**Background**

A rental firm hires out robots to factories for a few weeks at a time, to load machines and pack boxes beside people without a fence. It needs a six-axis collaborative robot arm. Units are moved often, set up by changing staff, knocked and washed down. The control box and pendant already exist.

**Goals**

- Carry 20 kg at the tool flange, with a reach of 1800 mm.
- Turn at 110°/s or more at base and shoulder, 130°/s at the elbow and 180°/s at the wrist.
- Turn every axis at least 300° each way, unless links would meet, with none of the arm's own cables outside.
- Return to a taught point within ±0.15 mm.
- Notice contact with a person and stop.
- Let a depot mechanic exchange one joint within half a day.
- Come with a small suction tool for parts up to 1 kg; its vacuum comes from the customer's pump.

**Constraints**

- 600 arms a year.
- At most 70 kg.
- Stands on level pedestals with heads 270 mm across: six M10 threads on a 210 mm circle, two of them on the y axis, and 8 mm dowels at (16, 109) and (-16, -109) mm.
- Tool flange to ISO 9409-1-50-4-M6. Tools plug in at the wrist, by an 8-pin M8 and a 4-pin power plug, and draw up to 5 A at 24 V.
- Supply 48 V DC, about 625 W in typical work.
- IP65.
- A stop works through two independent channels and holds the arm where it is. A trapped person can be freed with the drive power off.
- The maker has machining, painting and electronics assembly, and buys from foundries, forges, extruders, sheet metal, composite, plastics and rubber firms, and from makers of gears, bearings and motors.

**Design reasoning**

**What 20 kg at arm's length asks**

I count reach from the shoulder axis to the last axis: 900 mm upper arm, 772 mm forearm and 128 mm through the wrist make 1800. The flange can get further out. It stands 125 mm from the fifth axis, so it lies at most 900 + 772 + √(128² + 125²) = 1851 mm from the shoulder. There 20 kg make 363 N m. I estimate 277 N m for the arm's own weight, so the shoulder (J2) holds 640 N m. The elbow (J3) holds 187 N m of payload and about 77 of its own, 264 in all; the first wrist axis (J4) about 40. The base axis (J1) lifts nothing on a level pedestal, but its bearing takes the whole moment as tilt.

Each joint is a motor, gear, brake and electronics in one T-shaped housing, whose branch joins a neighbouring link. Motors in the base with belts would lighten the arm, but belts can't easily follow six axes through turns of 300°, and a depot couldn't swap one joint alone. One joint size for all six would be simplest to stock. But the shoulder's gear, motor, bearings and brake weigh 8.0 kg and the wrist's 1.2, so three large wrists would add 20 kg near the flange, as much as the payload. I take three sizes: J1 and J2 share one, J3 has its own, and J4 to J6 share the smallest.

The upper arm runs 227 mm beside the base axis and the forearm 44.5 mm, so the forearm folds back beside the upper arm. A curved casting after the elbow makes up the step.

**Getting 640 N m into a 180 mm barrel**

One arc minute of play at 1800 mm is 0.5 mm, which rules out an ordinary planetary gear against ±0.15 mm. I use hollow strain wave gears. Elbow and wrists take hat-type sets of sizes 32 and 20, whose 142 and 90 mm flanges set barrels of 148 and 96 mm. At J2 a hat of size 40 would fit, but its catalogue limit for the mean load is 586 N m. A hat of size 45 is 190 mm across and would need a thicker shoulder. A cup set of size 45 has no brim. Ordered with a 170 mm circular spline, it fits a 180 mm barrel and bears 819 N m mean and 1147 peak.

With a gear efficiency of 0.75, the motors give, rounded down:

| Axis | Motor × ratio × 0.75 | Lasting rating | Held |
|---|---|---|---|
| J2 | 6.4 × 160 | 768 N m | 640 |
| J3 | 3.1 × 121 | 281 N m | 264 |
| J4 | 0.75 × 101 | 56 N m | about 40 |

The spring brakes hold 8 × 160 = 1280, 4.5 × 121 = 544 and 1 × 101 = 101 N m, before friction. At 125, 150 and 210°/s the motors turn at about 3330, 3030 and 3540 rpm.

A crossed roller bearing carries each output. J1's sees most: 2 × 1050 N m / 0.139 m = 15 kN of equivalent load at peak from tilt alone, which its maker must confirm. Links join by a spigot and radial screws. At the large seams sixteen M5 take the 1050 N m peak on 156 mm: as torque that is 840 N each, as tilt up to 1680 N on the worst one, or about 120 MPa in shear.

**Links**

Both arms are extruded 6063 tubes with 3 mm walls, bonded and pinned on turned end rings. The upper tube is 146 mm across; one of 100 mm with the same wall would bend 3.2 times as far. A cast upper arm with 5 mm walls would weigh 3.3 kg over the tube's length against 2.0, and need a large die. The tubes are weakest where they are bored to a 2.25 mm wall for the rings. There the peak torques of J2 and J3 give at most 29 and 32 MPa in the lifting plane. The pins sit on the neutral axis for lifting. When J1 swings the arm, their holes lie where the tubes bend most; the stress round them, and its fatigue, must be worked out before release.

Foot, housings and bend are A356 gravity die castings. Their hollows are wider than their mouths, so they need sand cores, which high-pressure die casting would break. Walls are 4 to 6 mm on the housings, down to 3 mm round the gear seats, and the seats are machined. The caps over the electronics are moulded PC-ABS with draft and even walls. Shafts, flanges and bearing plates are turned; the plates' seats and rims are cut in one chucking, and the shafts' journals are ground. Flat plates are laser cut.

**Wires that turn with the arm**

A cable chain outside would snag and break the brief's rule, so every joint has a central tube, with bores of 31, 22 and 14 mm. Supply, data, stop and brake wires pass through it loose and take the twist over a slack length. At the tightest place one turn spreads over 300 mm, or 1200° per metre, so I choose fine-stranded PTFE wires. The tube also brings the output's angle to the rear, where two read heads measure motor and output under the drive board. One count of a 19-bit encoder is 0.02 mm at the flange.

The bus starts as AWG12 and thins to six AWG24 a pole in the wrists. At the large boards an aluminium block leads the power switches' heat into the housing wall.

Two stop lines run to the drive boards. Either one takes the supply off the gate drivers and opens one of two switches in series with the brake. Each brake also has a release line of its own from the arm's socket: 24 V on it lifts that brake with the bus dead, once someone supports the arm. J2's 640 N m are 35 kg at the flange, so two people or a hoist must hold the arm, and lift it off anyone beneath. So a timer on each drive board, fed by the release line, closes the brake again after a short pulse, and the next pulse needs a new press: if they slip, the arm sinks only a small step. The pulse's length is to be tested, and whether two people can lift the arm in such steps against the drag of gear and motor. With supply, data and earth that makes 13 pins. Contact is judged from motor current, which spares six torque sensors but feels less.

**Building it and opening it again**

Motor, brake and encoder plate are built into a cartridge on the bench. It slides into a housing warmed to 70 °C. Gear and output bearing follow from the front, board and cable bridge from the rear. The arm then grows from the foot outward, threading the wires and driving each seam's radial screws. One screw in each seam stands 5° off its pitch, so a link fits one way only. O-rings seal the seams and foam gaskets the caps. Silicone bands cover the screws, with a lip against each turning housing.

To change a joint, the mechanic takes off the cap, rolls the bands back, undoes two seams and unplugs the trunk. In the wrists the bus plug is wider than the tube, so its contacts must come out of their shell first.

The suction tool is a laser-cut plate, a turned stem and a 40 mm cup that holds 43 N. Its hose is clipped on outside.

**Check against the brief**

- **Payload 20 kg:** to be tested. Every axis is inside its lasting rating on paper, but J3 is at 94%. Its motor works at a high air-gap stress, 14.6 kPa at rated torque, and wants a heat run at full stretch. Its spare 17 N m, and J4's 16, allow the load's centre only about 80 mm further out.
- **Reach 1800 mm:** met, 1800 to the last axis.
- **Speed:** rated at 125, 150 and 210°/s; to be tested with full payload. Beside people the cap under Contact goes before these.
- **Turning 300°:** met without the suction hose, ±360°, with no hard stops. The controller stops links before they meet, at the elbow beyond about 165°. Wire life is to be tested. With the hose clipped on it is missed: the hose's loops suit a pick-and-place cycle only. There the controller must keep each axis within what the loops bear, to be worked out, or a torn hose drops the part; is that range enough for the buyer?
- **±0.15 mm:** to be tested.
- **Contact:** to be tested; sensing by current is the weak spot. Beside people the controller caps speed, and stops at a low enough force, so that blows and squeezes stay within ISO/TS 15066; measuring must find both limits, which cost cycle time.
- **Joint exchange in half a day:** to be tested; wrist wiring will take longest.
- **Suction, 1 kg:** 43 N against 9.8 N of weight, met for lifting straight up; fast swings to be tested. A 30 mm cup, rated at 24 N, would hold only 2.4 times the weight, too little for them. The 40 mm cup holds 24 × (40/30)² = 43 N at the same vacuum, four times the weight, though on a wider flat. The tool uses little of the arm's 20 kg.
- **Mass 70 kg:** met on paper at 60.2 kg, suction tool included; to be weighed.
- **Pedestal and flange:** met; the foot is 240 mm across on the 270 mm head, with six 11 mm holes on a 210 mm circle, two of them on its y axis, and 8 mm dowel holes at (16, 109) and (-16, -109). The flange has the standard's four M6 on 50 mm, 63 mm pilot, 31.5 mm recess and 6 mm pin hole.
- **Tool supply:** both sockets are there, 5 A between them; heating to be tested.
- **48 V, 625 W:** about 13 A; to be measured over a typical cycle.
- **IP65:** to be tested.
- **Moves and knocks:** not shown. Caps and bands need impact tests, and 60 kg need a lifting eye or a place for a sling, which isn't in the model yet.
- **600 arms a year:** 600 to 1800 of each casting and cap, which suits gravity dies and moulds; cost and the suppliers' capacity are to be asked.
- **Stop and release:** two channels and six release lines are provided; to be proved by fault tests.

**Sinking arm, hard knocks, lost parts**

The model that follows has no hose limits yet: it lets every axis turn ±360° with the hose on. No arm goes out on hire before the pulsed release and the limits of speed and force are proved, nor a suction tool before it has its hose limits.

design.py (build123d, millimetres) builds the pieces and their assembly, and ends with product, the parts list, where each made piece names the folder of its shop programs. Its other words: bodies: what moves as one, the first standing still; joins: how the copies of a body hold; joints: a tree, each at 0 in the pose drawn; couples: gears, screws, belts and cables; cables: drawn only; order: each copy with the way it comes from, and how far; show: about six seconds of the product at work; stands: false if it is held, hung or bolted down; mounted: what a wall, door or bench holds; carries: the load of its use; yearly: how many are made in a year; spec: the ratings, loads, sizes and flows of such a product; drives: what moves each axis; tools: tool points with their payload; harnesses: wires and cables with their ends, holds and runs, cut to length. Part 1 of 4:

FILE: design.py
"""Six-axis collaborative arm: 20 kg payload, 1800 mm reach."""

import math
from dataclasses import dataclass
from functools import cache

from build123d import *


# ---------------------------------------------------------------- axes and pose
SHOULDER_HEIGHT = 235
UPPER_ARM = 900
FOREARM = 772
UPPER_ARM_OFFSET = 227  # centre line beside J1
WRIST_OFFSET = 172.5  # J5 beside J1
WRIST_PITCH = 128  # from one wrist axis to the next but one
FLANGE_OFFSET = 125  # J5 to the tool flange
FOREARM_OFFSET = WRIST_OFFSET - WRIST_PITCH
FOOT_TURN = 67  # the foot's socket, about J1
UPPER_ARM_LEAN, FOREARM_LEAN, WRIST_LEAN = 1, 157.5, 95.5  # from upright, forward
TOOL_SWING, TOOL_TURN = 3, -8  # about J5 and J6

# ---------------------------------------------------------------- fits, threads, drafts
PITCH = {2: 0.4, 2.5: 0.45, 3: 0.5, 4: 0.7, 5: 0.8, 6: 1, 12: 1.75}
CLEARANCE = {2.5: 2.9, 3: 3.4, 4: 4.5, 5: 5.5, 6: 6.6, 12: 13.5}
HEAD = {2.5: 4.5, 3: 5.5, 4: 7, 5: 8.5, 6: 10, 12: 18}
COUNTERBORE = {2.5: 5, 3: 6, 4: 8, 5: 10, 6: 11}
SUNK_HEAD = 2.24  # ISO 10642 head, in diameters
SUNK_BELOW = 0.2  # under a round face
RUN_OUT = 1.5  # of a tapped hole, past its screw
SLIP = 0.04  # off a pilot
CLOSE_SLIP = 0.02  # off the seats that centre the gear, the encoder rings and the tube's bearing
SPLINE_SLIP = 0.01  # off the circular spline, in the seat that centres it
SEAM_SLIP = 0.12  # off a link's spigot
BOND = 0.06  # off a bonded seat
PILOT_PRESS = 0.01  # in the ground seats that centre the wave generator: front plate in housing, shaft in cam
SLEEVE_PRESS = 0.05  # of both bearing plates in the stator sleeve
BEARING_PRESS = 0.01  # k5
SEAT_PRESS = 0.02  # N6, round the locating bearing
CLIP_PLAY = 0.1  # of a circlip in its groove
PIN_PLAY = 0.1  # of a clocking pin in the piece that slips over it
BAND_GAP, BAND_LIP = 1, 1.3  # from a joint's band to the turning housing, and the lip that closes it
BAND_STRETCH = 1  # off every diameter, as moulded
LEAD_IN, SEAT_LEAD_IN = 0.5, 0.8
BAND_EDGE, BAND_PROUD = 0.8, 1.5  # rounding; over the end of an arm tube
CAST_DRAFT = 2
MOULD_DRAFT = 1.5
GROOVES = {1: (0.75, 1.4), 1.5: (1.15, 2)}  # depth and width, by the O-ring's cord
O_RING_CORD = 1.5  # at the seams
O_RING_DEPTH, O_RING_WIDTH = GROOVES[O_RING_CORD]
ODD_SCREW = 5  # degrees by which one screw of each seam stands off its pitch, so that the link fits one way only
SEAM_SLOPE = 20  # between housing and cap
RIM_STRETCH = 1 / math.cos(math.radians(SEAM_SLOPE))
CROWN_SLOPE = 7
GASKET, GASKET_SHEET = 1.3, 2  # a cap's, squeezed and free
FOOT_GASKET, FOOT_GASKET_SHEET = 1.2, 1.5
SCREW_SEAL = 0.5  # under the heads of the cap's screws
MOUTH, MOUTH_BOSS = 3, 2  # rounded lip before the cable tube, and how far it stands out of the flange
PILOT_HEIGHT = 2  # of the bearing plates in the stator sleeve
CAM_PILOT = 3  # of the motor shaft in the wave generator
SNAP_RING, SNAP_GROOVE, SNAP_LAND = (2.3, 1.5), 0.6, 2  # circlips without lugs at the locating bearing: width and thickness, depth of groove, metal before it
BEARING_WALL = 2  # between locating bearing and shaft seal
CABLE_BUSH = (20, 2.5, 2)  # in the wrist board's hole: collar's diameter and height, radius of the mouth
WINDING_GAP = 1.5
ROTOR_ROOM = 5  # from the front plate's hub to the stack, for the shaft's collar
WAVE_WASHER_ROOM = 1.5
ENCODER_PLATE = 3
HEAD_SIZE = (10, 20, 8)  # encoder read head: radial, along the ring, axial
HEAD_GAP, HEAD_HOLES, HEAD_SUNK = 0.5, 13, 2.5  # air gap, set by feeler; spacing and depth of its screws
TRACK_WIDTH, TRACK_LIFT = 3, 0.5  # of an encoder ring; from the read head's face
HUB_GRIP, HUB_LIP, HUB_SCREW = 7, 0.8, (2.5, 4)  # encoder hub: length on the motor shaft, lip over the tube's bearing, set screws
RING_HUB, RING_SCREW = 4, (2, 3)  # output encoder ring: length of its hub, set screws
SPLINE_PILOT = 2  # of a hat set's circular spline in the output bearing
RACE_PILOT, BOSS_PILOT = 2, 1.5  # of a cup set's output bearing and flexspline in the output flange
PILLAR = 12
BOARD = 1.6
POST, BRIDGE, BRIDGE_FINGER, BRIDGE_TIE = 15, 3, 4, 0.25  # cable bridge: height over the board, sheet, finger's width, its tie as a share of the board's radius
GAP_PAD, GAP_PAD_R, GAP_PAD_ROOM = (20, 40, 3.5), 41, 3.2  # under the large boards' six switches: size, radius of its middle, squeezed
HEAT_LEG_R, HEAT_AIR, HEAT_RELIEF, HEAT_FILLET = 60, 1, 12, 8  # heat block: its leg's inner face, air over the encoder plate, slot over a brake screw, inside corners
SHELF, SHELF_STOCK, SHELF_CUT, SHELF_SKIM = 12, 1.5, 16, 1.2  # the housing's shelf for that leg: thickness, stock as cast, width of the facing cut, its depth in the wall

# Angles round a joint's axis, from its branch
TIE_START, TIE_COUNT = 30, 4
PILLAR_START = 20
HEAD_ANGLES = (80, 175)
MOTOR_LEAD_ANGLE = 250
BRAKE_LEAD_ANGLE = 282
DOWEL_ANGLE, SPLINE_DOWEL_ANGLE = 195, 11
HEAT_ANGLE, SHELF_ANGLES = 226, (204, 239)
RING_SCREW_ANGLES = (120, 210)
GEAR_SCREWS, CAM_SCREWS = 12, 4
# Sockets on the boards: reference, angle, share of the board's radius. Power plugs lie along the rim, anticlockwise
DRIVE_SOCKETS = {"centre bus": ("J1", 60, 0.68), "side bus": ("J2", 300, 0.68), "motor": ("J3", 197, 0.68), "centre data": ("J4", 140, 0.47), "side data": ("J5", 3, 0.67),
                 "motor encoder": ("J6", 125, 0.79), "output encoder": ("J7", 155, 0.79), "brake": ("J8", 340, 0.39)}
BULK_CAPACITORS, BULK_HEIGHT = ((28.5, 268), (39.5, 268), (50.5, 273), (46, 168), (40, 25)), 12.5  # on the large boards' bus: radius and angle of each, height
TOOL_SOCKETS = {"side bus": ("J1", 258, 0.64), "side data": ("J5", 55, 0.42), "Tool signal socket": ("J2", 35, 0.72), "Tool power socket": ("J3", 110, 0.42), "Guiding button": ("J4", 178, 0.62)}
MOTOR_PEGS, BUS_PEGS = (3, 11.4, -1), (1.7, 12.5, 1.7)  # of the Mega-Fit and Nano-Fit sockets: hole, spacing, ahead of the socket's place
CAN_NETS, STOP_NETS = ("CAN_H", "CAN_L"), ("STOP_A", "STOP_B")
RELEASE_NETS = tuple(f"RELEASE_{k}" for k in range(6))  # for a board's own brake, and for those so many joints further out
BUS_NETS, BUS_WAYS = ("GND", "+48V"), 6  # beyond the elbow, each pole has so many wires and contacts
ENCODER_NETS = ("+3V3", "GND", "SCK", "MISO", "MOSI")
BRAKE_NETS = ("BRAKE_PLUS", "BRAKE_MINUS")
PORT_NETS = {"Tool signal socket": ("RS485_A", "RS485_B", "IO1", "IO2", "+24V_M8", "IO3", "IO4", "GND"), "Tool power socket": ("+24V_OUT", "GND", "TOOL_H", "TOOL_L"), "Guiding button": ("BUTTON", "GND")}


@dataclass(frozen=True)
class Seam:
    """A link's neck over the spigot of an output flange or tube end; radial screws join them under a band."""
    neck: float  # outer diameter
    spigot: float
    depth: float  # of the spigot in the link
    window: float  # width of the band's groove
    lap: float  # of the neck under the joint's skirt
    m: float
    screw: float  # length
    count: int
    row: float  # of screws, behind the seam


LARGE_SEAM = Seam(169, 156, 14, 12, 4, 5, 16, 16, 5.8)
ELBOW_SEAM = Seam(141, 130, 11, 9.5, 4, 4, 12, 12, 4.6)
FOREARM_SEAM = Seam(110, 100, 11, 9.5, 4, 4, 12, 12, 4.6)
WRIST_SEAM = Seam(89, 82, 9, 7, 3, 3, 10, 12, 3.4)


@dataclass(frozen=True)
class CupSet:
    """A gear whose circular spline stands still, and whose flexspline drives the output flange by its boss. It has no brim, so a barrel takes it one size larger than a hat set"""
    limits: tuple  # N m: mean of a cycle, starts and stops
    length: float  # from the boss to the circular spline
    boss: tuple  # diameter, bore, thickness
    screws: tuple  # through the boss: thread, circle, length
    count: int
    web: tuple  # of the output flange, under the cup: diameter, thickness, thickness at the screws
    sleeve: tuple  # hardened track of the cam seal, on the cable tube


@dataclass(eq=False)
class Module:
    """One size of joint. Its origin is the housing's output end; z runs to the cap, x along the branch."""
    name: str
    seam: Seam
    d: float  # barrel
    wall: float
    branch_d: float
    branch_z: float
    reach: float  # along the branch, to the next joint's housing
    blend: float  # between barrel and branch
    rim_z: float  # where the cap's seam crosses the axis
    crown_z: float
    crown_edge: float
    bead: tuple  # round the cap's rim: standing out, high
    cap_wall: float
    cap_screws: tuple  # thread, circle, count
    # gear and output bearing
    gear_size: int
    ratio: int
    gear_d: float
    gear_l: float
    gear_screws: tuple  # thread, circle, length
    spline: tuple  # circular spline: diameter, width
    flange_screws: tuple  # thread, circle, length
    race_d: float
    roller: float
    brim: float  # between output bearing and front plate: a hat's brim, or a cup set's circular spline
    output_seal: tuple
    cam_seal: tuple  # at the wave generator's nose: on it in a hat set, in it in a cup set
    gear_o_rings: tuple  # bore at the turning faces, bore at the brim, cord
    dowel: float
    spline_dowel: float  # length
    # motor
    motor: tuple  # stator diameter, stack length, stator bore, rotor bore
    winding: tuple  # height over the stack, bare rim
    sleeve_d: float
    plates: tuple  # front, rear
    lead_slot: float  # in the rear plate
    tie_screws: tuple  # thread, circle, length
    front_bearing: tuple
    rear_bearing: tuple
    wave_washer: tuple  # sheet, waves, N as fitted
    shaft_seal: tuple
    shaft_bore: float
    cam_screws: tuple  # thread, circle, length
    tube: tuple  # cable tube: seats, bore
    tube_bearing: tuple
    # brake, encoders and board
    brake: tuple  # diameter, length, hub length
    brake_seat: tuple  # diameter, across flats
    brake_screws: tuple  # thread, circle, length
    circlip: tuple  # DIN 471: groove diameter, thickness, lug
    encoder: tuple  # ring diameter, seat on the encoder hub
    board: tuple  # diameter, cable hole, pillar circle
    # ratings: motor N m and A, brake N m, joint N m lasting and peak, degrees a second
    ratings: tuple
    # heat block of the large boards
    heat_leg: tuple = ()  # radius of its outer face, width
    heat_screws: tuple = ()  # thread, radius, length, spacing
    cup: CupSet = None  # without it, the gear is a hat set

    def __post_init__(self):
        self.pitch_d = round(self.gear_size * 2.54, 1)
        self.ledge_z = self.gear_l + self.plates[0]
        self.ledge_bore = self.gear_screws[1] - 2 * self.gear_screws[0]
        self.race_z = self.ledge_z + 2 * self.gear_screws[0] - self.gear_screws[2]
        if self.cup:  # the wave generator lies at the front plate, so bearing and seal stand out toward the motor
            self.spline_z = self.gear_l - self.spline[1]
            self.boss_z = self.spline_z - self.cup.length
            self.web_z, self.mouth_z = (self.boss_z - thick for thick in self.cup.web[1:])
            self.inner_ring_z = self.seam.lap - RACE_PILOT
            self.flange_z = self.inner_ring_z
            self.shaft_z = self.gear_l - 2 * CAM_PILOT
            self.seal_z = self.gear_l + SNAP_LAND + SNAP_RING[1] + self.front_bearing[2] + BEARING_WALL
            self.stack_z = self.seal_z + self.shaft_seal[2] + LEAD_IN + ROTOR_ROOM
        else:
            self.web_z, self.mouth_z = -self.seam.depth, -self.seam.depth - MOUTH_BOSS
            self.inner_ring_z = self.spline[1]
            self.flange_z = 0
            self.shaft_z = self.spline[1] - 0.5
            self.seal_z = self.ledge_z + PILOT_HEIGHT - LEAD_IN - self.shaft_seal[2]
            self.stack_z = self.ledge_z + PILOT_HEIGHT + WINDING_GAP + self.winding[0]
        self.race_bore = self.pitch_d + 3
        self.cam_screw_z = self.shaft_z + 2 * self.cam_screws[0] - self.cam_screws[2]
        self.cam_bore = self.front_bearing[0] - 0.5
        self.shoulder_z = self.seal_z - BEARING_WALL
        self.front_bearing_z = self.shoulder_z - self.front_bearing[2]
        self.snap_z = self.front_bearing_z - SNAP_RING[1]
        self.nose_z = self.snap_z - SNAP_LAND
        self.stack_end = self.stack_z + self.motor[1]
        self.rear_z = self.stack_end + self.winding[0] + WINDING_GAP + PILOT_HEIGHT
        self.brake_z = self.rear_z + self.plates[1]
        self.washer_z = self.brake_z - 1.5 - WAVE_WASHER_ROOM
        self.rear_bearing_z = self.washer_z - self.rear_bearing[2]
        self.circlip_z = self.brake_z + self.brake[2]
        self.plate_z = self.brake_z + self.brake[1]
        self.encoder_z = self.plate_z + ENCODER_PLATE
        self.shaft_end = self.encoder_z + TRACK_LIFT
        self.board_z = self.encoder_z + PILLAR
        self.tube_end = self.board_z - 1
        self.ring_seat = self.tube[0] - 1
        self.ring_hub_d = self.ring_seat + 2 * RING_SCREW[1]
        self.head_r = self.encoder[0] / 2 + HEAD_GAP + 1 + HEAD_SIZE[0] / 2
        self.sleeve_bore = self.motor[0] - 2


SHOULDER = Module(
    "Shoulder", LARGE_SEAM, d=180, wall=6, branch_d=176, branch_z=101, reach=126, blend=14, rim_z=161, crown_z=207, crown_edge=12, bead=(2, 10), cap_wall=3, cap_screws=(4, 166, 6),
    gear_size=45, ratio=160, gear_d=170, gear_l=47, gear_screws=(6, 158, 60), spline=(170, 19), flange_screws=(5, 130, 25), race_d=138, roller=10, brim=19, output_seal=(138, 146, 4), dowel=5,
    cam_seal=(40, 55, 7), gear_o_rings=(120, 145, 1.5), spline_dowel=12,
    cup=CupSet(limits=(819, 1147), length=38, boss=(72, 36, 4.5), screws=(12, 54, 20), count=8, web=(146, 8, 16), sleeve=(35, 40, 17)),
    motor=(125, 45, 96, 80), winding=(6.5, 2.8), sleeve_d=131, plates=(12, 7), lead_slot=16, tie_screws=(4, 136, 85), front_bearing=(55, 72, 9), rear_bearing=(50, 65, 7), shaft_seal=(60, 70, 7),
    wave_washer=(0.6, 4, 80), shaft_bore=37, cam_screws=(4, 45, 16), tube=(35, 31), tube_bearing=(35, 44, 5),
    brake=(100, 24, 12), brake_seat=(48, 45), brake_screws=(5, 90, 35), circlip=(45.5, 1.75, 6.9), encoder=(56, 51), board=(116, 36, 107), ratings=(6.4, 40, 8, 768, 1050, 125),
    heat_leg=(82, 30), heat_screws=(4, 78, 45, 18))
ELBOW = Module(
    "Elbow", ELBOW_SEAM, d=148, wall=5, branch_d=145, branch_z=76, reach=98, blend=8, rim_z=124, crown_z=160, crown_edge=8, bead=(1.5, 8), cap_wall=2.5, cap_screws=(4, 134, 6),
    gear_size=32, ratio=120, gear_d=142, gear_l=42, gear_screws=(5, 132, 40), spline=(110, 14), flange_screws=(5, 100, 30), race_d=115, roller=9, brim=4, output_seal=(115, 123, 4), dowel=4,
    cam_seal=(42, 52, 4), gear_o_rings=(88, 121, 1.5), spline_dowel=24,
    motor=(100, 24, 75, 62), winding=(6, 2.5), sleeve_d=106, plates=(7, 5), lead_slot=12, tie_screws=(4, 111, 55), front_bearing=(40, 52, 7), rear_bearing=(35, 47, 7), shaft_seal=(45, 52, 4),
    wave_washer=(0.6, 3, 75), shaft_bore=27, cam_screws=(3, 33.5, 12), tube=(25, 22), tube_bearing=(25, 32, 4),
    brake=(80, 20, 10), brake_seat=(34, 32), brake_screws=(4, 72, 30), circlip=(32.3, 1.5, 5.4), encoder=(42, 37), board=(116, 36, 107), ratings=(3.1, 19, 4.5, 281, 459, 150),
    heat_leg=(67.5, 22), heat_screws=(3, 64, 35, 12))
WRIST = Module(
    "Wrist", WRIST_SEAM, d=96, wall=4, branch_d=94, branch_z=58, reach=70, blend=8, rim_z=94, crown_z=127, crown_edge=7, bead=(1.3, 7), cap_wall=2, cap_screws=(3, 84, 4),
    gear_size=20, ratio=100, gear_d=90, gear_l=29, gear_screws=(3, 84, 30), spline=(70, 7.5), flange_screws=(3, 62, 20), race_d=72, roller=6, brim=3, output_seal=(72, 78, 3), dowel=3,
    cam_seal=(32, 42, 4), gear_o_rings=(55, 77, 1), spline_dowel=14,
    motor=(60, 16, 43, 33), winding=(4.5, 1.8), sleeve_d=65, plates=(5, 4), lead_slot=8, tie_screws=(3, 69, 40), front_bearing=(30, 42, 7), rear_bearing=(25, 37, 7), shaft_seal=(35, 42, 4),
    wave_washer=(0.4, 3, 50), shaft_bore=19, cam_screws=(2.5, 24.5, 8), tube=(17, 14), tube_bearing=(17, 23, 4),
    brake=(56, 14, 7), brake_seat=(24, 22), brake_screws=(3, 49, 22), circlip=(22.9, 1.2, 4.4), encoder=(32, 27), board=(70, 18, 62), ratings=(0.75, 7, 1, 56, 107, 210))
MODULES = (SHOULDER, ELBOW, WRIST)

# ---------------------------------------------------------------- foot
FOOT_D = 240
FOOT_TOP = SHOULDER_HEIGHT - SHOULDER.branch_z
FOOT_WAIST = 178
FOOT_FLARE = ((119.5, 14), (114.5, 47), (103, 77), (93, 99), (FOOT_WAIST / 2, 118))  # radius, height
FOOT_WALL = 10
FOOT_EDGE = 0.5  # chamfer round the floor
FOOT_BORE = 160  # at the floor
BOLT_CIRCLE, BOLT_HOLE, BOLT_COUNT = 210, 11, 6
POCKET_FLOOR, POCKET_NOSE, POCKET_SPREAD = 18, 9, 56
FOOT_DOWEL, FOOT_DOWEL_AT, FOOT_DOWEL_DEPTH = 8, (16, 109), 10
COVER_D, COVER_T, COVER_CIRCLE, COVER_RECESS, COVER_THREAD, COVER_SCREWS = 178, 2, 168, 5.5, 7, 16
SOCKET_X, SOCKET_Z, SOCKET_BAY, SOCKET_SPOT, SOCKET_THREAD, SOCKET_SHANK, SOCKET_PITCH = 93, 42, 44, 34, 25, 16, 1.5  # arm cable socket
SOCKET_PINS = 13  # bus, CAN, stop lines, a release line for each brake, and earth
EARTH_BOSS, EARTH_THREAD = Rot(0, 0, 60) * Location((70, 0, 14), (180, 0, 0)), 9.5
EARTH_LUG, LOCK_WASHER = 0.8, 0.5  # thicknesses

# ---------------------------------------------------------------- arm tubes and elbow bend
UPPER_TUBE, FORE_TUBE = 146, 93
TUBE_WALL = 3
PLUG = 30  # of an end ring in its tube
SEAT_WALL, GLUE_LINE = 2.25, 0.1  # of a tube where it is bored for the plug
TUBE_PIN = (4, 8)  # two at each plug, on the tube's neutral axis; they clock the ring and back the glue up
TIE_MOUNT = (4.5, 10)  # height, width
BEND_SMALL = 116
BEND_REACH = 105  # along the forearm
BEND_DROP = UPPER_ARM_OFFSET - ELBOW.branch_z - FOREARM_OFFSET
BEND_WALL = 5
# Sections of the bend, each from its inner to its outer point (x, z), in the plane of both axes
BEND_ROWS = (((73, -14), (-73, -14)), ((73, -24), (-72, -44)), ((74, -32), (-63, -82)), ((76, -38), (-41, -117)), ((79, -43), (-8, -143)),
             ((83, -47), (30, -159)), ((87, -49), (63, -164.5)), ((92, -49.5), (92, -165.5)))


@dataclass(frozen=True)
class TubeEnd:
    """A turned ring between a seam and an arm tube; z runs from the seam into the tube."""
    seam: Seam
    d: float
    band_end: float
    flare_start: float
    length: float
    tube: float


SHOULDER_END = TubeEnd(LARGE_SEAM, SHOULDER.branch_d, 20, 28, 98, UPPER_TUBE)
ELBOW_END = TubeEnd(ELBOW_SEAM, UPPER_TUBE, 17, 19, 19, UPPER_TUBE)
BEND_END = TubeEnd(FOREARM_SEAM, BEND_SMALL, 5, 10, 68, FORE_TUBE)
WRIST_END = TubeEnd(WRIST_SEAM, FORE_TUBE, 9, 11, 11, FORE_TUBE)
UPPER_TUBE_LENGTH = UPPER_ARM - SHOULDER.reach - SHOULDER_END.length - ELBOW.reach - ELBOW_END.length
FORE_TUBE_LENGTH = FOREARM - BEND_REACH - BEND_END.length - WRIST.reach - WRIST_END.length

# ---------------------------------------------------------------- tool end and suction tool
TOOL_D = 95
TOOL_FACE = WRIST.branch_z - FLANGE_OFFSET
TOOL_WAIST = (-9, -30, 2)  # from, to, deep
TOOL_BORE, TOOL_FLOOR = 76, -52
ISO_PILOT, ISO_RECESS, ISO_CIRCLE, ISO_PIN, ISO_HEIGHT = 63, 31.5, 50, 6, 6.5  # ISO 9409-1-50-4-M6
ISO_THREAD, ISO_PIN_DEPTH, PILLAR_THREAD = 8.5, 7, 7
PORT_Z, PORT_SEAT, PORT_SPOT = -40, 46, 17
PORTS = {"Tool signal socket": (0, 10, 9), "Tool power socket": (110, 12, 9), "Guiding button": (160, 12, 11)}  # angle, thread, shank
PORT_PITCH = 0.75
TOOL_BOARD_D, TOOL_BOARD_CIRCLE, TOOL_PILLAR, TOOL_PILLAR_START = 64, 56, 6, 90  # the pillars' holes lie between the flange's
TOOL_PAD, TOOL_PAD_AT, TOOL_PAD_ROOM = (28, 14, 1.5), (0, -3), 1.2  # gap pad under the 24 V converter: size, middle, squeezed
PEDESTAL_Z, PEDESTAL_CORNER, TOOL_WELL = TOOL_FLOOR + TOOL_PILLAR - TOOL_PAD_ROOM, 2, 75  # the pedestal under that pad, and the well that is milled round it
TOOL_TIE = (320, -24)  # angle and height of the trunk's tie
TOOL_PLATE, TOOL_PLATE_D = 5, 68
CUP_OFFSET, CUP_ANGLE = 43, 199
HOLDER_LEAN, HOLDER_LEAN_TO, HOLDER_BLANK = 9, 244, 2  # its blank ends so far above the slanted seat
HOLDER_NECK, HOLDER_D, HOLDER_LENGTH = 18, 29, 69
HOLDER_PORT_Z, HOLDER_PORT_ANGLE, HOLDER_PORT_SEAT, HOLDER_SPOT = -18, 201, 7, 12
HOLDER_THREAD, AIR_WAY, CUP_CORE, CUP_DEPTH = 8.5, 5, 8.8, 9
CUP_D, CUP_THREAD, CUP_PITCH = 40, 9.73, 0.907
HOSE_D = 5
CLIP_RISE = 7  # hose centre over the tube
FORE_CLIPS = ((98, 30), (392, 30))  # along the tube, angle round it
HOSE_SAG = (170, 320)  # between these the hose lies behind the tube
UPPER_CLIPS = ((50, 95), (520, 65))

UP = (Align.CENTER, Align.CENTER, Align.MIN)
DOWN = (Align.CENTER, Align.CENTER, Align.MAX)
FAR = 600


# ================================================================ shared geometry
def tan(angle):
    return math.tan(math.radians(angle))


def polar(r, angle, z=0):
    return (r * math.cos(math.radians(angle)), r * math.sin(math.radians(angle)), z)


def angles(count, start=0):
    return [start + k * 360 / count for k in range(count)]


def bolt_circle(d, count, start=0, z=0):
    return [polar(d / 2, a, z) for a in angles(count, start)]


def from_below(points):
    return [Location(p, (180, 0, 0)) for p in points]


def outward(r, angle, z):
    """A place on a round face, its z pointing out."""
    return Rot(0, 0, angle) * Pos(r, 0, z) * Rot(0, 90, 0)


def seam_screws(seam):
    first, *others = angles(seam.count, 180 / seam.count)
    return [outward(seam.neck / 2 - SUNK_BELOW, a, -seam.row) for a in (first + ODD_SCREW, *others)]


def tube_pins(d, *heights):
    return [outward(d / 2, a, z) for z in heights for a in angles(2)]


def ring_pins(end):
    return tube_pins(end.tube, end.length + PLUG / 2)


def branch_end(s):
    return Plane((s.reach, 0, s.branch_z), x_dir=(0, 0, 1), z_dir=(1, 0, 0)).location


BEND_OUTLET = Plane((BEND_REACH, 0, -BEND_DROP), x_dir=(0, 0, 1), z_dir=(1, 0, 0)).location


def rim_plane(s, lift=0):
    return Plane((0, 0, s.rim_z + lift), x_dir=(1, 0, tan(SEAM_SLOPE)), z_dir=(-tan(SEAM_SLOPE), 0, 1))


def cap_seats(s):
    """The level spot faces, just under the sloping rim, on which the cap's feet stand."""
    _, circle, count = s.cap_screws
    return [(x, y, round(s.rim_z + x * tan(SEAM_SLOPE) - 2, 1)) for x, y, _ in bolt_circle(circle, count, 180 / count)]


def cap_spot(s):
    return COUNTERBORE[s.cap_screws[0]] + 0.3


def head_screws(s):
    return [tuple((Rot(0, 0, a) * Pos(s.head_r, side * HEAD_HOLES / 2)).position) for a in HEAD_ANGLES for side in (-1, 1)]


def hub_screws(s):
    """Their tips bear on the motor shaft's flats, just over the brake."""
    return [outward(s.brake_seat[1] / 2 + HUB_SCREW[1], a, s.plate_z + ENCODER_PLATE / 2) for a in angles(2)]


def ring_screws(s):
    return [outward((s.ring_hub_d - CLOSE_SLIP) / 2, a, s.tube_end - 1.5) for a in RING_SCREW_ANGLES]


def spline_dowel_at(s, z):
    return polar(s.flange_screws[1] / 2, SPLINE_DOWEL_ANGLE, z)


def shelf_z(s):
    """The heat block's shelf is level with the cap's lowest seats."""
    return min(z for _, _, z in cap_seats(s))


def shelf_cut(s):
    """Radius, start and end of the arc on which the shelf is faced."""
    return s.d / 2 - s.wall + SHELF_SKIM - SHELF_CUT / 2, SHELF_ANGLES[0] - 3, SHELF_ANGLES[1] + 3


def heat_block_at(s):
    return Rot(0, 0, HEAT_ANGLE) * Pos(0, 0, shelf_z(s))


def heat_block_height(s):
    return s.board_z - GAP_PAD_ROOM - shelf_z(s)


def heat_holes(s, z=0):
    _, r, _, spacing = s.heat_screws
    return [(r, side * spacing / 2, z) for side in (-1, 1)]


def section(*corners):
    """Half section of a round piece. A corner is (diameter, z) or (diameter, z, chamfer)."""
    points = []
    spots = [Vector(c[0] / 2, c[1]) for c in corners]
    for k, (corner, spot) in enumerate(zip(corners, spots)):
        sides = (spots[k - 1], spots[(k + 1) % len(spots)])
        points += [spot + (p - spot).normalized() * corner[2] for p in sides] if len(corner) > 2 else [spot]
    with BuildSketch(Plane.XZ) as half:
        with BuildLine():
            Polyline(*points, close=True)
        make_face()
    return half.sketch


def ring(bore, d, low, high, edge=None):
    """Half section of a plain ring."""
    return section(*[c + (edge,) if edge else c for c in ((bore, low), (d, low), (d, high), (bore, high))])


@cache
def tapped(m, depth):
    """A blind tapped hole, down from z = 0, drilled three pitches deeper."""
    core, floor = m - PITCH[m], -depth - 3 * PITCH[m]
    with BuildPart() as hole:
        revolve(section((0, 0), (m, 0), (m, -depth), (core, -depth), (core, floor), (0, floor - 0.3 * core)), Axis.Z)
    return hole.part


def reamed(d, depth):
    """A blind dowel hole, down from z = 0, ending in the drill's point."""
    with BuildPart() as hole:
        revolve(section((0, 0), (d, 0), (d, -depth), (0, -depth - 0.3 * d)), Axis.Z)
    return hole.part


@cache
def neck_cuts(seam):
    """What is machined off a link's end: end face, band groove, spigot seat and the sunk screw holes."""
    head, hole = SUNK_HEAD * seam.m, CLEARANCE[seam.m]
    with BuildPart() as sink:
        revolve(section((0, 0.5), (head + 1, 0.5), (hole, (hole - head) / 2), (hole, -9), (0, -9)), Axis.Z)
    with BuildPart() as cuts:
        revolve(section((0, -seam.depth), (seam.spigot, -seam.depth), (seam.spigot, seam.lap, SEAT_LEAD_IN), (seam.neck, seam.lap, LEAD_IN), (seam.neck, -seam.window),
                        (seam.neck + 24, -seam.window), (seam.neck + 24, seam.lap + 24), (0, seam.lap + 24)), Axis.Z)
        with Locations(*seam_screws(seam)):
            add(sink.part)
    return cuts.part


def neck_core(seam, inner, start):
    """Half section of the cored hollow behind a neck, which narrows to the spigot's shoulder."""
    throat = seam.spigot - 5
    return section((0, start), (inner, start), (inner, -seam.depth - 10), (throat, -seam.depth - 3), (throat, seam.lap + 20), (0, seam.lap + 20))


def o_ring_z(seam):
    """Near the spigot's end, so that the screws' holes stay outside the seal."""
    return 1.2 + O_RING_WIDTH / 2 - seam.depth


def o_ring_groove(seam):
    return ring(seam.spigot - 2 * O_RING_DEPTH, seam.spigot + 1, o_ring_z(seam) - O_RING_WIDTH / 2, o_ring_z(seam) + O_RING_WIDTH / 2)


def face_groove(bore, cord, z):
    """For an O-ring in the flat face at z."""
    deep, wide = GROOVES[cord]
    return ring(bore + cord - wide, bore + cord + wide, z - deep, z + deep)


def seam_thread_depth(seam):
    return seam.screw + 1.6 * PITCH[seam.m]


def bearing_lands(size):
    """Outer diameter of the inner ring, and bore of the outer ring."""
    bore, d, _ = size
    return round(bore + 0.28 * (d - bore)), round(d - 0.28 * (d - bore))


# ================================================================ housings and caps
@cache
def housing_skin(s):
    """Barrel and branch with their blend, longer than the finished housing."""
    with BuildPart() as skin:
        with Locations(Pos(0, 0, -20) * Rot(0, 0, 180)):
            Cylinder(s.d / 2, s.crown_z + 60, align=UP)
        with BuildSketch(Plane(branch_end(s)).offset(24)):
            Circle(s.branch_d / 2)
        extrude(amount=-s.reach - 24)
        fillet([e for e in skin.edges() if e.geom_type not in (GeomType.CIRCLE, GeomType.LINE)], s.blend)
    return skin.part


@cache
def housing_hollow(s):
    """The cored inside: gear seat with stock, ledge, barrel with the cap's bosses and the heat block's shelf, and branch"""
    inner, ledge_end = s.d - 2 * s.wall, s.ledge_z + 3 * s.gear_screws[0] + 2
    boss = cap_spot(s) / 2 + 0.8
    with BuildPart() as hollow:
        revolve(section((0, -20), (s.gear_d - 3, -20), (s.gear_d - 3, s.ledge_z - 1.5, 2), (s.ledge_bore, s.ledge_z - 1.5), (s.ledge_bore, ledge_end),
                        (inner, ledge_end + (inner - s.ledge_bore) / 2), (inner, s.crown_z + 40), (0, s.crown_z + 40)).rotate(Axis.Z, 180), Axis.Z)
        with BuildPart():
            revolve(branch_end(s) * neck_core(s.seam, s.branch_d - 2 * s.wall, -s.reach), Axis.Z.located(branch_end(s)))
            Cylinder(s.d / 2 + 1, ledge_end - 0.5, align=UP, rotation=(0, 0, 180), mode=Mode.SUBTRACT)
        for x, y, z in cap_seats(s):
            with BuildSketch(Plane((x, y, z - 4 * s.cap_screws[0]), x_dir=(x, y, 0), z_dir=(0, 0, 1))):
                SlotCenterPoint((boss, 0), (0, 0), 2 * boss)
            extrude(amount=FAR, mode=Mode.SUBTRACT)
        if s.heat_leg:
            shelf = ring(s.ledge_bore, s.d, shelf_z(s) - SHELF, shelf_z(s) + SHELF_STOCK)
            revolve(shelf.rotate(Axis.Z, SHELF_ANGLES[0]), Axis.Z, SHELF_ANGLES[1] - SHELF_ANGLES[0], mode=Mode.SUBTRACT)
    return hollow.part


def gear_thread(s):
    return 2 * s.gear_screws[0] + RUN_OUT


def shelf_thread(s):
    return round(s.heat_screws[2] - heat_block_height(s)) + RUN_OUT


def cap_thread(s):
    return cap_grip(s) + RUN_OUT


def make_housing(s):
    m, circle, _ = s.gear_screws
    with BuildPart() as housing:
        add(housing_skin(s))
        add(housing_hollow(s), mode=Mode.SUBTRACT)
        split(bisect_by=Plane.XY, keep=Keep.TOP)
        split(bisect_by=rim_plane(s), keep=Keep.BOTTOM)
        split(bisect_by=Plane(branch_end(s)).offset(s.seam.lap + 1), keep=Keep.BOTTOM)
        revolve(section((0, 0), (s.gear_d + 2 * LEAD_IN, 0), (s.gear_d, LEAD_IN), (s.gear_d, s.ledge_z), (0, s.ledge_z)), Axis.Z, mode=Mode.SUBTRACT)  # gear seat H6
        with Locations(branch_end(s)):
            add(neck_cuts(s.seam), mode=Mode.SUBTRACT)
        with Locations(*from_below(bolt_circle(circle, GEAR_SCREWS, z=s.ledge_z))):
            add(tapped(m, gear_thread(s)), mode=Mode.SUBTRACT)
        with Locations(*from_below([polar(circle / 2, DOWEL_ANGLE, s.ledge_z)])):
            add(reamed(s.dowel, 1.5 * s.dowel + 0.5), mode=Mode.SUBTRACT)
        if s.heat_leg:
            r, start, end = shelf_cut(s)
            with BuildSketch(Plane.XY.offset(shelf_z(s))):
                SlotArc(Edge.make_three_point_arc(*[polar(r, a) for a in (start, HEAT_ANGLE, end)]), SHELF_CUT)
            extrude(amount=s.d / 4, mode=Mode.SUBTRACT)
            with Locations(heat_block_at(s)), Locations(*heat_holes(s)):
                add(tapped(s.heat_screws[0], shelf_thread(s)), mode=Mode.SUBTRACT)
        with Locations(*cap_seats(s)):
            Cylinder(cap_spot(s) / 2, 6, align=UP, mode=Mode.SUBTRACT)
            add(tapped(s.cap_screws[0], cap_thread(s)), mode=Mode.SUBTRACT)
    return housing.part


def cap_grip(s):
    """From a cap screw's seat down to the housing's boss."""
    return s.cap_screws[0] + 2


def cap_dome(s, inset):
    """The cap's drafted skirt under its sloping, slightly domed crown."""
    crown_r = 8 * s.d
    with BuildPart() as dome:
        for lift in (-5, 0.6 * s.d):
            r = s.d / 2 - inset - lift * tan(MOULD_DRAFT)
            with BuildSketch(rim_plane(s, lift)):
                Ellipse(r * RIM_STRETCH, r)
        loft(ruled=True)
        with Locations(Pos(0, 0, s.crown_z) * Rot(0, -CROWN_SLOPE, 0) * Pos(0, 0, -crown_r) * Rot(90, 0, 0)):
            Sphere(crown_r - inset, mode=Mode.INTERSECT)
        fillet(dome.faces().filter_by(GeomType.SPHERE).edges(), s.crown_edge - inset)
    return dome.part


@cache
def cap_skin(s):
    out, high = s.bead
    with BuildPart() as skin:
        for lift, r in ((0, out), (0.5 * high, out - 0.1), (0.8 * high, 0.65 * out), (high, 0.1)):  # the bead
            with BuildSketch(rim_plane(s, lift)):
                Ellipse((s.d / 2 + r) * RIM_STRETCH, s.d / 2 + r)
        loft(ruled=True)
        add(cap_dome(s, 0))
        split(bisect_by=rim_plane(s).offset(GASKET), keep=Keep.TOP)
    return skin.part


@cache
def cap_hollow(s):
    """The room under the cap, between the pillars round its screws, which blend into skirt and crown with half the wall"""
    with BuildPart() as pillar:
        with BuildSketch():
            SlotCenterPoint((5, 0), (0, 0), COUNTERBORE[s.cap_screws[0]] + 3)
        extrude(amount=100, taper=-0.6)
    with BuildPart() as hollow:
        add(cap_dome(s, s.cap_wall))
        split(bisect_by=Plane.XZ)
        with Locations(*[Plane((x, y, z - 8), x_dir=(x, y, 0), z_dir=(0, 0, 1)) for x, y, z in cap_seats(s)]):
            add(pillar.part, mode=Mode.SUBTRACT)
        roots = hollow.edges(Select.NEW) - hollow.faces().filter_by(rim_plane(s)).edges()
        fillet([e for e in hollow.edges() if e in roots], s.cap_wall / 2)
        mirror(about=Plane.XZ)
    return hollow.part


def cap_foot(s):
    d = COUNTERBORE[s.cap_screws[0]]
    with BuildPart() as foot:
        revolve(section((0, 0), (d - 0.2, 0), (d, 5), (0, 5)), Axis.Z)
    return foot.part


def cap_well(s):
    m, seat = s.cap_screws[0], cap_grip(s)
    with BuildPart() as well:
        revolve(section((0, 0), (CLEARANCE[m], 0), (CLEARANCE[m] + 0.2, seat), (HEAD[m] + 0.4, seat), (HEAD[m] + 0.4 + 200 * tan(0.55), seat + 100), (0, seat + 100)), Axis.Z)
    return well.part


def make_cap(s):
    with BuildPart() as cap:
        add(cap_skin(s))
        add(cap_hollow(s), mode=Mode.SUBTRACT)
        foot, well = cap_foot(s), cap_well(s)
        with Locations(*cap_seats(s)):
            add(foot)
            add(well, mode=Mode.SUBTRACT)
    return cap.part


def gasket_radii(s):
    """Inner and outer half widths; along the slope they are longer."""
    return (s.cap_screws[1] + cap_spot(s)) / 2, s.d / 2 + 0.3


def make_gasket(s):
    """Closed-cell EPDM foam with an adhesive back; it is stuck on the cap's rim, where the cap's feet centre it."""
    inner, outer = gasket_radii(s)
    with BuildPart() as gasket:
        with BuildSketch():
            Ellipse(outer * RIM_STRETCH, outer)
            Ellipse(inner * RIM_STRETCH, inner, mode=Mode.SUBTRACT)
        extrude(amount=GASKET_SHEET)
    return gasket.part


def make_band(seam, d, top):
    """Moulded under size, so that it hugs the neck over the screws."""
    with BuildPart() as band:
        revolve(ring(seam.neck - BAND_STRETCH, d - BAND_STRETCH, -seam.window, top), Axis.Z)
        fillet(band.edges().filter_by(GeomType.CIRCLE).group_by(SortBy.RADIUS)[-1], BAND_EDGE)
    return band.part


def make_joint_band(s):
    """Once it is stretched on, its greased lip runs in the middle of the housing's machined end."""
    track, tip = (s.gear_d + 2 * LEAD_IN + s.d) / 2 - BAND_STRETCH, BAND_LIP - BAND_GAP
    with BuildPart() as band:
        add(make_band(s.seam, s.d, -BAND_GAP))
        revolve(section((track - 1.4, -BAND_GAP), (track + 0.6, -BAND_GAP), (track + 0.5, tip), (track - 0.7, tip)), Axis.Z)
    return band.part


def make_tube_band(end):
    return make_band(end.seam, end.d + 2 * BAND_PROUD, end.band_end)


# ================================================================ foot
def bolt_pocket(grow=0):
    """Plan of the pocket round a holding-down bolt: a vee with a round nose."""
    nose = POCKET_NOSE + grow
    tip = BOLT_CIRCLE / 2 - nose / math.sin(math.radians(POCKET_SPREAD))
    half = (FOOT_D / 2 + 4 - tip) * tan(POCKET_SPREAD)
    with BuildSketch() as plan:
        Polygon((tip, 0), (FOOT_D / 2 + 4, -half), (FOOT_D / 2 + 4, half), align=None)
        fillet(plan.vertices().sort_by(Axis.X)[0], nose)
    return plan.sketch


def socket_bay(grow=0):
    """Plan of the bay in which the arm cable's socket sits"""
    with BuildSketch() as plan:
        with Locations((SOCKET_X + 32, 0)):
            RectangleRounded(60 + 2 * grow, SOCKET_BAY + 2 * grow, 6 + grow)
    return plan.sketch


def foot_pockets(grow, floor):
    """Bolt pockets and socket bay, widening upward by their draft."""
    spread = (FOOT_TOP - floor) * tan(1.5)
    with BuildPart() as pockets:
        for plan, turn in [(socket_bay, 0)] + [(bolt_pocket, a) for a in angles(BOLT_COUNT, 30)]:
            loft([Pos(0, 0, floor) * Rot(0, 0, turn) * plan(grow), Pos(0, 0, FOOT_TOP) * Rot(0, 0, turn) * plan(grow + spread)], ruled=True)
    return pockets.part


@cache
def foot_skin(stock=0):
    top = FOOT_TOP + LARGE_SEAM.lap + stock
    with BuildPart() as skin:
        with BuildSketch(Plane.XZ):
            with BuildLine():
                Polyline(FOOT_FLARE[-1], (FOOT_WAIST / 2 - (top - FOOT_FLARE[-1][1]) * tan(CAST_DRAFT), top), (0, top), (0, -stock), (FOOT_D / 2 + stock * tan(CAST_DRAFT), -stock), FOOT_FLARE[0])
                ThreePointArc(*FOOT_FLARE[:3])
                ThreePointArc(*FOOT_FLARE[2:])
            make_face()
        revolve(axis=Axis.Z)
        add(foot_pockets(0, POCKET_FLOOR), mode=Mode.SUBTRACT)
    return skin.part


@cache
def foot_hollow():
    """The cored inside: it follows the flare and the pockets above the floor ring, and leaves the earth boss"""
    throat, flare = LARGE_SEAM.spigot - 7, [(r - FOOT_WALL, max(z - 3, POCKET_FLOOR)) for r, z in FOOT_FLARE]
    with BuildPart() as hollow:
        with BuildSketch(Plane.XZ):
            with BuildLine():
                Polyline(flare[0], (FOOT_BORE / 2, POCKET_FLOOR), (FOOT_BORE / 2, -10), (0, -10), (0, FOOT_TOP + 16), (throat / 2, FOOT_TOP + 16), (throat / 2, FOOT_FLARE[-1][1]), flare[2])
                ThreePointArc(*flare[:3])
            make_face()
        revolve(axis=Axis.Z)
        add(foot_pockets(FOOT_WALL - 2, 0), mode=Mode.SUBTRACT)
        with BuildSketch(Plane(EARTH_BOSS)):
            SlotCenterPoint((20, 0), (0, 0), 11)
        extrude(amount=-16, mode=Mode.SUBTRACT)
        floor = hollow.edges().filter_by_position(Axis.Z, POCKET_FLOOR - 0.01, POCKET_FLOOR + 0.01).filter_by(GeomType.LINE, reverse=True)
        fillet([e for e in floor if math.hypot((e @ 0.5).X, (e @ 0.5).Y) > FOOT_BORE / 2 + 1], 2)
    return hollow.part


def foot_dowels():
    return [(side * FOOT_DOWEL_AT[0], side * FOOT_DOWEL_AT[1], 0) for side in (-1, 1)]


def make_foot():
    with BuildPart() as foot:
        add(foot_skin())
        chamfer(foot.faces().sort_by(Axis.Z)[0].edges(), FOOT_EDGE)
        add(foot_hollow(), mode=Mode.SUBTRACT)
        Cylinder(COVER_D / 2 + 2, COVER_RECESS, align=UP, mode=Mode.SUBTRACT)
        with Locations((0, 0, FOOT_TOP)):
            add(neck_cuts(LARGE_SEAM), mode=Mode.SUBTRACT)
        with Locations(*bolt_circle(BOLT_CIRCLE, BOLT_COUNT, 30)):
            Cylinder(BOLT_HOLE / 2, POCKET_FLOOR, align=UP, mode=Mode.SUBTRACT)
        with Locations(*from_below(foot_dowels())):
            add(reamed(FOOT_DOWEL, FOOT_DOWEL_DEPTH), mode=Mode.SUBTRACT)
        with Locations(*from_below(bolt_circle(COVER_CIRCLE, COVER_SCREWS, 30, COVER_RECESS))):
            add(tapped(3, COVER_THREAD), mode=Mode.SUBTRACT)
        with Locations(EARTH_BOSS):
            add(tapped(4, EARTH_THREAD), mode=Mode.SUBTRACT)
        with Locations(outward(SOCKET_X, 0, SOCKET_Z)):
            Cylinder(SOCKET_SPOT / 2, 5, align=UP, mode=Mode.SUBTRACT)
            Cylinder(SOCKET_THREAD / 2, 20, align=DOWN, mode=Mode.SUBTRACT)
    return foot.part


def make_foot_cover():
    with BuildPart() as cover:
        Cylinder(COVER_D / 2, COVER_T, align=UP)
        with PolarLocations(COVER_CIRCLE / 2, COVER_SCREWS, 30):
            Hole(CLEARANCE[3] / 2)
    return cover.part


def make_foot_gasket():
    with BuildPart() as gasket:
        revolve(ring(FOOT_BORE - 2, COVER_D, 0, FOOT_GASKET_SHEET), Axis.Z)
        with PolarLocations(COVER_CIRCLE / 2, COVER_SCREWS, 30):
            Hole(CLEARANCE[3] / 2)
    return gasket.part


# ================================================================ elbow bend, tubes and their ends
def bend_loft(inset, throats=None, beyond=0):
    """The bend's outside, or with an inset its cored inside, which narrows to a throat at each end."""
    rows = [(Vector(a[0], 0, a[1]), Vector(b[0], 0, b[1])) for a, b in BEND_ROWS]
    planes = [Plane((a + b) / 2, x_dir=a - b, z_dir=Vector(0, 1, 0).cross(a - b)) for a, b in rows]
    radii = [(a - b).length / 2 - inset for a, b in rows]
    if throats:
        radii[0], radii[-1] = (d / 2 for d in throats)
    with BuildPart() as bend:
        for plane, radius in zip(planes, radii):
            with BuildSketch(plane):
                Circle(radius)
        loft()
        for k, way in ((0, -1), (-1, 1)):
            with BuildSketch(planes[k]):
                Circle(radii[k])
            extrude(amount=way * (36 + beyond))
    return bend.part


@cache
def bend_skin():
    return bend_loft(0)


@cache
def bend_hollow():
    return bend_loft(BEND_WALL, (ELBOW_SEAM.spigot - 5, FOREARM_SEAM.spigot - 5), 15)

def make_elbow_bend():
    with BuildPart() as bend:
        add(bend_skin())
        add(bend_hollow(), mode=Mode.SUBTRACT)
        add(neck_cuts(ELBOW_SEAM), mode=Mode.SUBTRACT)
        with Locations(BEND_OUTLET):
            add(neck_cuts(FOREARM_SEAM), mode=Mode.SUBTRACT)
    return bend.part


def tube_end_bore(end):
    """Inside the spigot, just past the tips of the radial screws"""
    return end.tube - 4 * TUBE_WALL if end.d > end.tube else end.seam.neck - 2 * end.seam.screw - 2


def make_tube_end(end):
    seam, plug, tip = end.seam, end.tube - 2 * (SEAT_WALL + GLUE_LINE), end.length + PLUG
    bore, plug_bore, flared = tube_end_bore(end), end.tube - 4 * TUBE_WALL, end.d > end.tube
    if flared:
        recess, low, high = (end.d + end.tube) / 2 - 9, seam.lap + 6, (end.flare_start + end.length) / 2 - 3
        inside = [(bore, high), (recess, high), (recess, low), (bore, low)]
    else:
        inside = [(plug_bore, seam.lap + 10), (bore, seam.lap)]
    with BuildPart() as ring_:
        revolve(section((bore, -seam.depth, LEAD_IN), (seam.spigot - SEAM_SLIP, -seam.depth, LEAD_IN), (seam.spigot - SEAM_SLIP, seam.lap + 0.2), (seam.neck, seam.lap + 0.2), (seam.neck, end.band_end),
                        (end.d, end.band_end), (end.d, end.length), (plug, end.length), (plug, tip, 1), (plug_bore, tip, LEAD_IN), *inside), Axis.Z)
        if flared:
            wide, narrow = Vector(end.d / 2, end.flare_start), Vector(end.tube / 2, end.length)
            with BuildSketch(Plane.XZ):
                with BuildLine():
                    TangentArc(wide, (wide + narrow) / 2, tangent=(0, 1))
                    TangentArc(narrow, (wide + narrow) / 2, tangent=(0, -1))
                    Polyline(narrow, (end.d, end.length), (end.d, end.flare_start), wide)
                make_face()
            revolve(axis=Axis.Z, mode=Mode.SUBTRACT)
        revolve(o_ring_groove(seam), Axis.Z, mode=Mode.SUBTRACT)
        with Locations(*seam_screws(seam)):
            Cylinder(seam.m / 2, seam.screw + 3, align=DOWN, mode=Mode.SUBTRACT)
        with Locations(*ring_pins(end)):
            Cylinder(TUBE_PIN[0] / 2, TUBE_PIN[1], align=DOWN, mode=Mode.SUBTRACT)
    return ring_.part


def make_arm_tube(d, length):
    bore, seat, deep = d - 2 * TUBE_WALL, d - 2 * SEAT_WALL, PLUG + 1
    with BuildPart() as tube:
        revolve(section((seat, 0, SEAT_LEAD_IN), (d, 0), (d, length), (seat, length, SEAT_LEAD_IN), (seat, length - deep), (bore, length - deep - TUBE_WALL), (bore, deep + TUBE_WALL), (seat, deep)), Axis.Z)
        with Locations(*tube_pins(d, PLUG / 2, length - PLUG / 2)):
            Cylinder((TUBE_PIN[0] + PIN_PLAY) / 2, TUBE_PIN[1], align=DOWN, mode=Mode.SUBTRACT)
    return tube.part


# ================================================================ turned and cut parts of a joint
def flange_screw_z(s):
    return s.web_z + s.flange_screws[0] + 0.5


def boss_holes(s, z):
    return bolt_circle(s.cup.screws[1], s.cup.count, z=z)


def cam_seal_z(s):
    """In a cup set, the cam seal and its sleeve end just before the heads of the cam's screws."""
    return s.cam_screw_z - s.cam_screws[0] - 0.5


def make_output_flange(s):
    seam, (m, circle, _) = s.seam, s.flange_screws
    d, (seat, bore), (_, seal, sunk), end = seam.spigot - SEAM_SLIP, s.tube, s.cam_seal, s.mouth_z
    if s.cup:  # dished round the cup; its recesses for the output bearing and the cup's boss are bored in one chucking
        boss, web, floor = s.cup.boss[0], s.cup.web[0], s.boss_z + BOSS_PILOT
        link_side = [(boss + 2, end), (boss + 2 * (s.web_z - end), s.web_z), (web, s.web_z, LEAD_IN), (web, -seam.depth)]
        gear_side = [(s.race_d, seam.lap, LEAD_IN), (s.race_d, s.flange_z), (s.race_bore, s.flange_z, 0.3), (s.race_bore, floor, 1), (boss, floor, 0.3), (boss, s.boss_z), (seat, s.boss_z, 0.3)]
    else:
        link_side = [(seat + 6, end), (seat + 6 + 2 * MOUTH_BOSS, -seam.depth)]
        gear_side = [(s.spline[0], seam.lap, LEAD_IN), (s.spline[0], 0), (seal, 0, LEAD_IN), (seal, -sunk), (seat, -sunk, 0.3)]
    with BuildPart() as flange:
        revolve(section((bore, end), *link_side, (d, -seam.depth, LEAD_IN), (d, seam.lap, 0.3), *gear_side, (seat, end + MOUTH), (bore, end + MOUTH)), Axis.Z)
        fillet(flange.edges().group_by(Axis.Z)[0].sort_by(SortBy.LENGTH)[0], MOUTH - 0.5)
        revolve(o_ring_groove(seam), Axis.Z, mode=Mode.SUBTRACT)
        with Locations(*bolt_circle(circle, seam.count, z=flange_screw_z(s))):
            Cylinder(CLEARANCE[m] / 2, s.flange_z - flange_screw_z(s), align=UP, mode=Mode.SUBTRACT)
            Cylinder(COUNTERBORE[m] / 2, seam.depth, align=DOWN, mode=Mode.SUBTRACT)
        with Locations(*seam_screws(seam)):
            add(tapped(seam.m, seam_thread_depth(seam)), mode=Mode.SUBTRACT)
        with Locations(spline_dowel_at(s, s.flange_z)):
            add(reamed(s.dowel + PIN_PLAY, s.dowel + 0.5), mode=Mode.SUBTRACT)
        if s.cup:
            with Locations(*boss_holes(s, s.boss_z)):
                Hole(s.cup.screws[0] / 2)
    return flange.part


def make_cable_tube(s):
    """Bonded in the output flange; the glue cures with the far end in its bearing, from which the tube slides out again."""
    (seat, bore), lip = s.tube, s.mouth_z + MOUTH
    start, floor = (lip, cam_seal_z(s)) if s.cup else (lip + 0.3, -s.cam_seal[2])  # in a cup set it stands on the flange's lip, and its shoulder stops the seal's sleeve
    journal, ring_z = seat - CLOSE_SLIP, s.tube_end - RING_HUB
    with BuildPart() as tube:
        revolve(section((bore, start, 0.4), (seat - BOND, start, 0.3), (seat - BOND, floor), (seat + 1, floor), (seat + 1, s.shaft_end - 3), (journal, s.shaft_end - 2), (journal, ring_z),
                        (s.ring_seat - CLOSE_SLIP, ring_z), (s.ring_seat - CLOSE_SLIP, s.tube_end, 0.3), (bore, s.tube_end, 0.4)), Axis.Z)
    return tube.part


def make_front_plate(s):
    """The locating bearing lies on the gear's side of its inner wall, behind a circlip; the shaft seal on the motor's side."""
    (m, circle, _), (tie, tie_circle, _) = s.gear_screws, s.tie_screws
    hub, rim, top = s.front_bearing[1] + s.plates[0], s.gear_d + PILOT_PRESS, s.ledge_z + PILOT_HEIGHT
    lip, seal, seat, pilot = bearing_lands(s.front_bearing)[1], s.shaft_seal[1], s.front_bearing[1] - SEAT_PRESS, s.sleeve_bore + SLEEVE_PRESS
    mouth = s.seal_z + s.shaft_seal[2] + LEAD_IN
    nose, neck = ([], [(hub, top), (hub, mouth, LEAD_IN)]) if s.cup else ([(hub, s.nose_z, LEAD_IN), (hub, s.gear_l)], [])
    with BuildPart() as plate:
        revolve(section((seat, s.nose_z, LEAD_IN), *nose, (rim, s.gear_l, 0.3), (rim, s.ledge_z, LEAD_IN), (pilot, s.ledge_z), (pilot, top, LEAD_IN),
                        *neck, (seal, mouth, LEAD_IN), (seal, s.seal_z), (lip, s.seal_z), (lip, s.shoulder_z), (seat, s.shoulder_z)), Axis.Z)
        revolve(ring(lip, s.front_bearing[1] + 2 * SNAP_GROOVE, s.snap_z - CLIP_PLAY, s.front_bearing_z), Axis.Z, mode=Mode.SUBTRACT)
        with Locations(*bolt_circle(circle, GEAR_SCREWS, z=s.ledge_z)):
            Hole(CLEARANCE[m] / 2)
        with Locations(*bolt_circle(tie_circle, TIE_COUNT, TIE_START, s.ledge_z)):
            Hole(tie / 2)
        with Locations(polar(circle / 2, DOWEL_ANGLE, s.ledge_z)):
            Hole((s.dowel + 0.2) / 2)
    return plate.part


def lead_notch(s):
    """Width and depth of the notch through which the motor's leads leave the sleeve."""
    return 3 * s.winding[0] - 3.5, s.winding[0] + WINDING_GAP + PILOT_HEIGHT


def make_stator_sleeve(s):
    wide, deep = lead_notch(s)
    with BuildPart() as sleeve:
        revolve(section((s.sleeve_bore, s.ledge_z, LEAD_IN), (s.sleeve_d, s.ledge_z, 0.3), (s.sleeve_d, s.rear_z, 0.3), (s.motor[0], s.rear_z, LEAD_IN), (s.motor[0], s.stack_z), (s.sleeve_bore, s.stack_z)), Axis.Z)
        with Locations(Rot(0, 0, MOTOR_LEAD_ANGLE) * Pos(s.motor[0] / 2, 0, s.rear_z)):
            Box(20, wide, deep, align=DOWN, mode=Mode.SUBTRACT)
    return sleeve.part


def rear_plate_d(s):
    return s.tie_screws[1] + HEAD[s.tie_screws[0]] + 0.5


def lead_slot(s):
    """The centre line of the slot in which the motor's leads pass the rear plate, from outside inward."""
    return [polar((d + s.lead_slot) / 2 + 1, MOTOR_LEAD_ANGLE)[:2] for d in (rear_plate_d(s), s.motor[0])]


def make_rear_plate(s):
    (tie, tie_circle, _), (m, circle, _) = s.tie_screws, s.brake_screws
    seat, lip, pilot, low = s.rear_bearing[1], bearing_lands(s.rear_bearing)[0] + 3, s.motor[0] + SLEEVE_PRESS, s.rear_z - PILOT_HEIGHT
    hub, floor = seat + s.plates[0], s.washer_z + WAVE_WASHER_ROOM
    with BuildPart() as plate:
        revolve(section((seat, s.rear_bearing_z, LEAD_IN), (hub, s.rear_bearing_z, 0.3), (hub, low), (pilot, low, LEAD_IN), (pilot, s.rear_z), (rear_plate_d(s), s.rear_z, 0.3),
                        (rear_plate_d(s), s.brake_z, 0.3), (lip, s.brake_z, 0.3), (lip, floor), (seat, floor)), Axis.Z)
        with Locations(*bolt_circle(tie_circle, TIE_COUNT, TIE_START, s.brake_z)):
            Hole(CLEARANCE[tie] / 2)
        with Locations(*bolt_circle(circle, 3, z=s.brake_z)):
            Hole(m / 2)
        with BuildSketch(Plane.XY.offset(s.rear_z)):
            SlotCenterPoint(*lead_slot(s), s.lead_slot)
        extrude(amount=s.plates[1], mode=Mode.SUBTRACT)
    return plate.part


def cam_thread(s):
    return 2 * s.cam_screws[0] + RUN_OUT
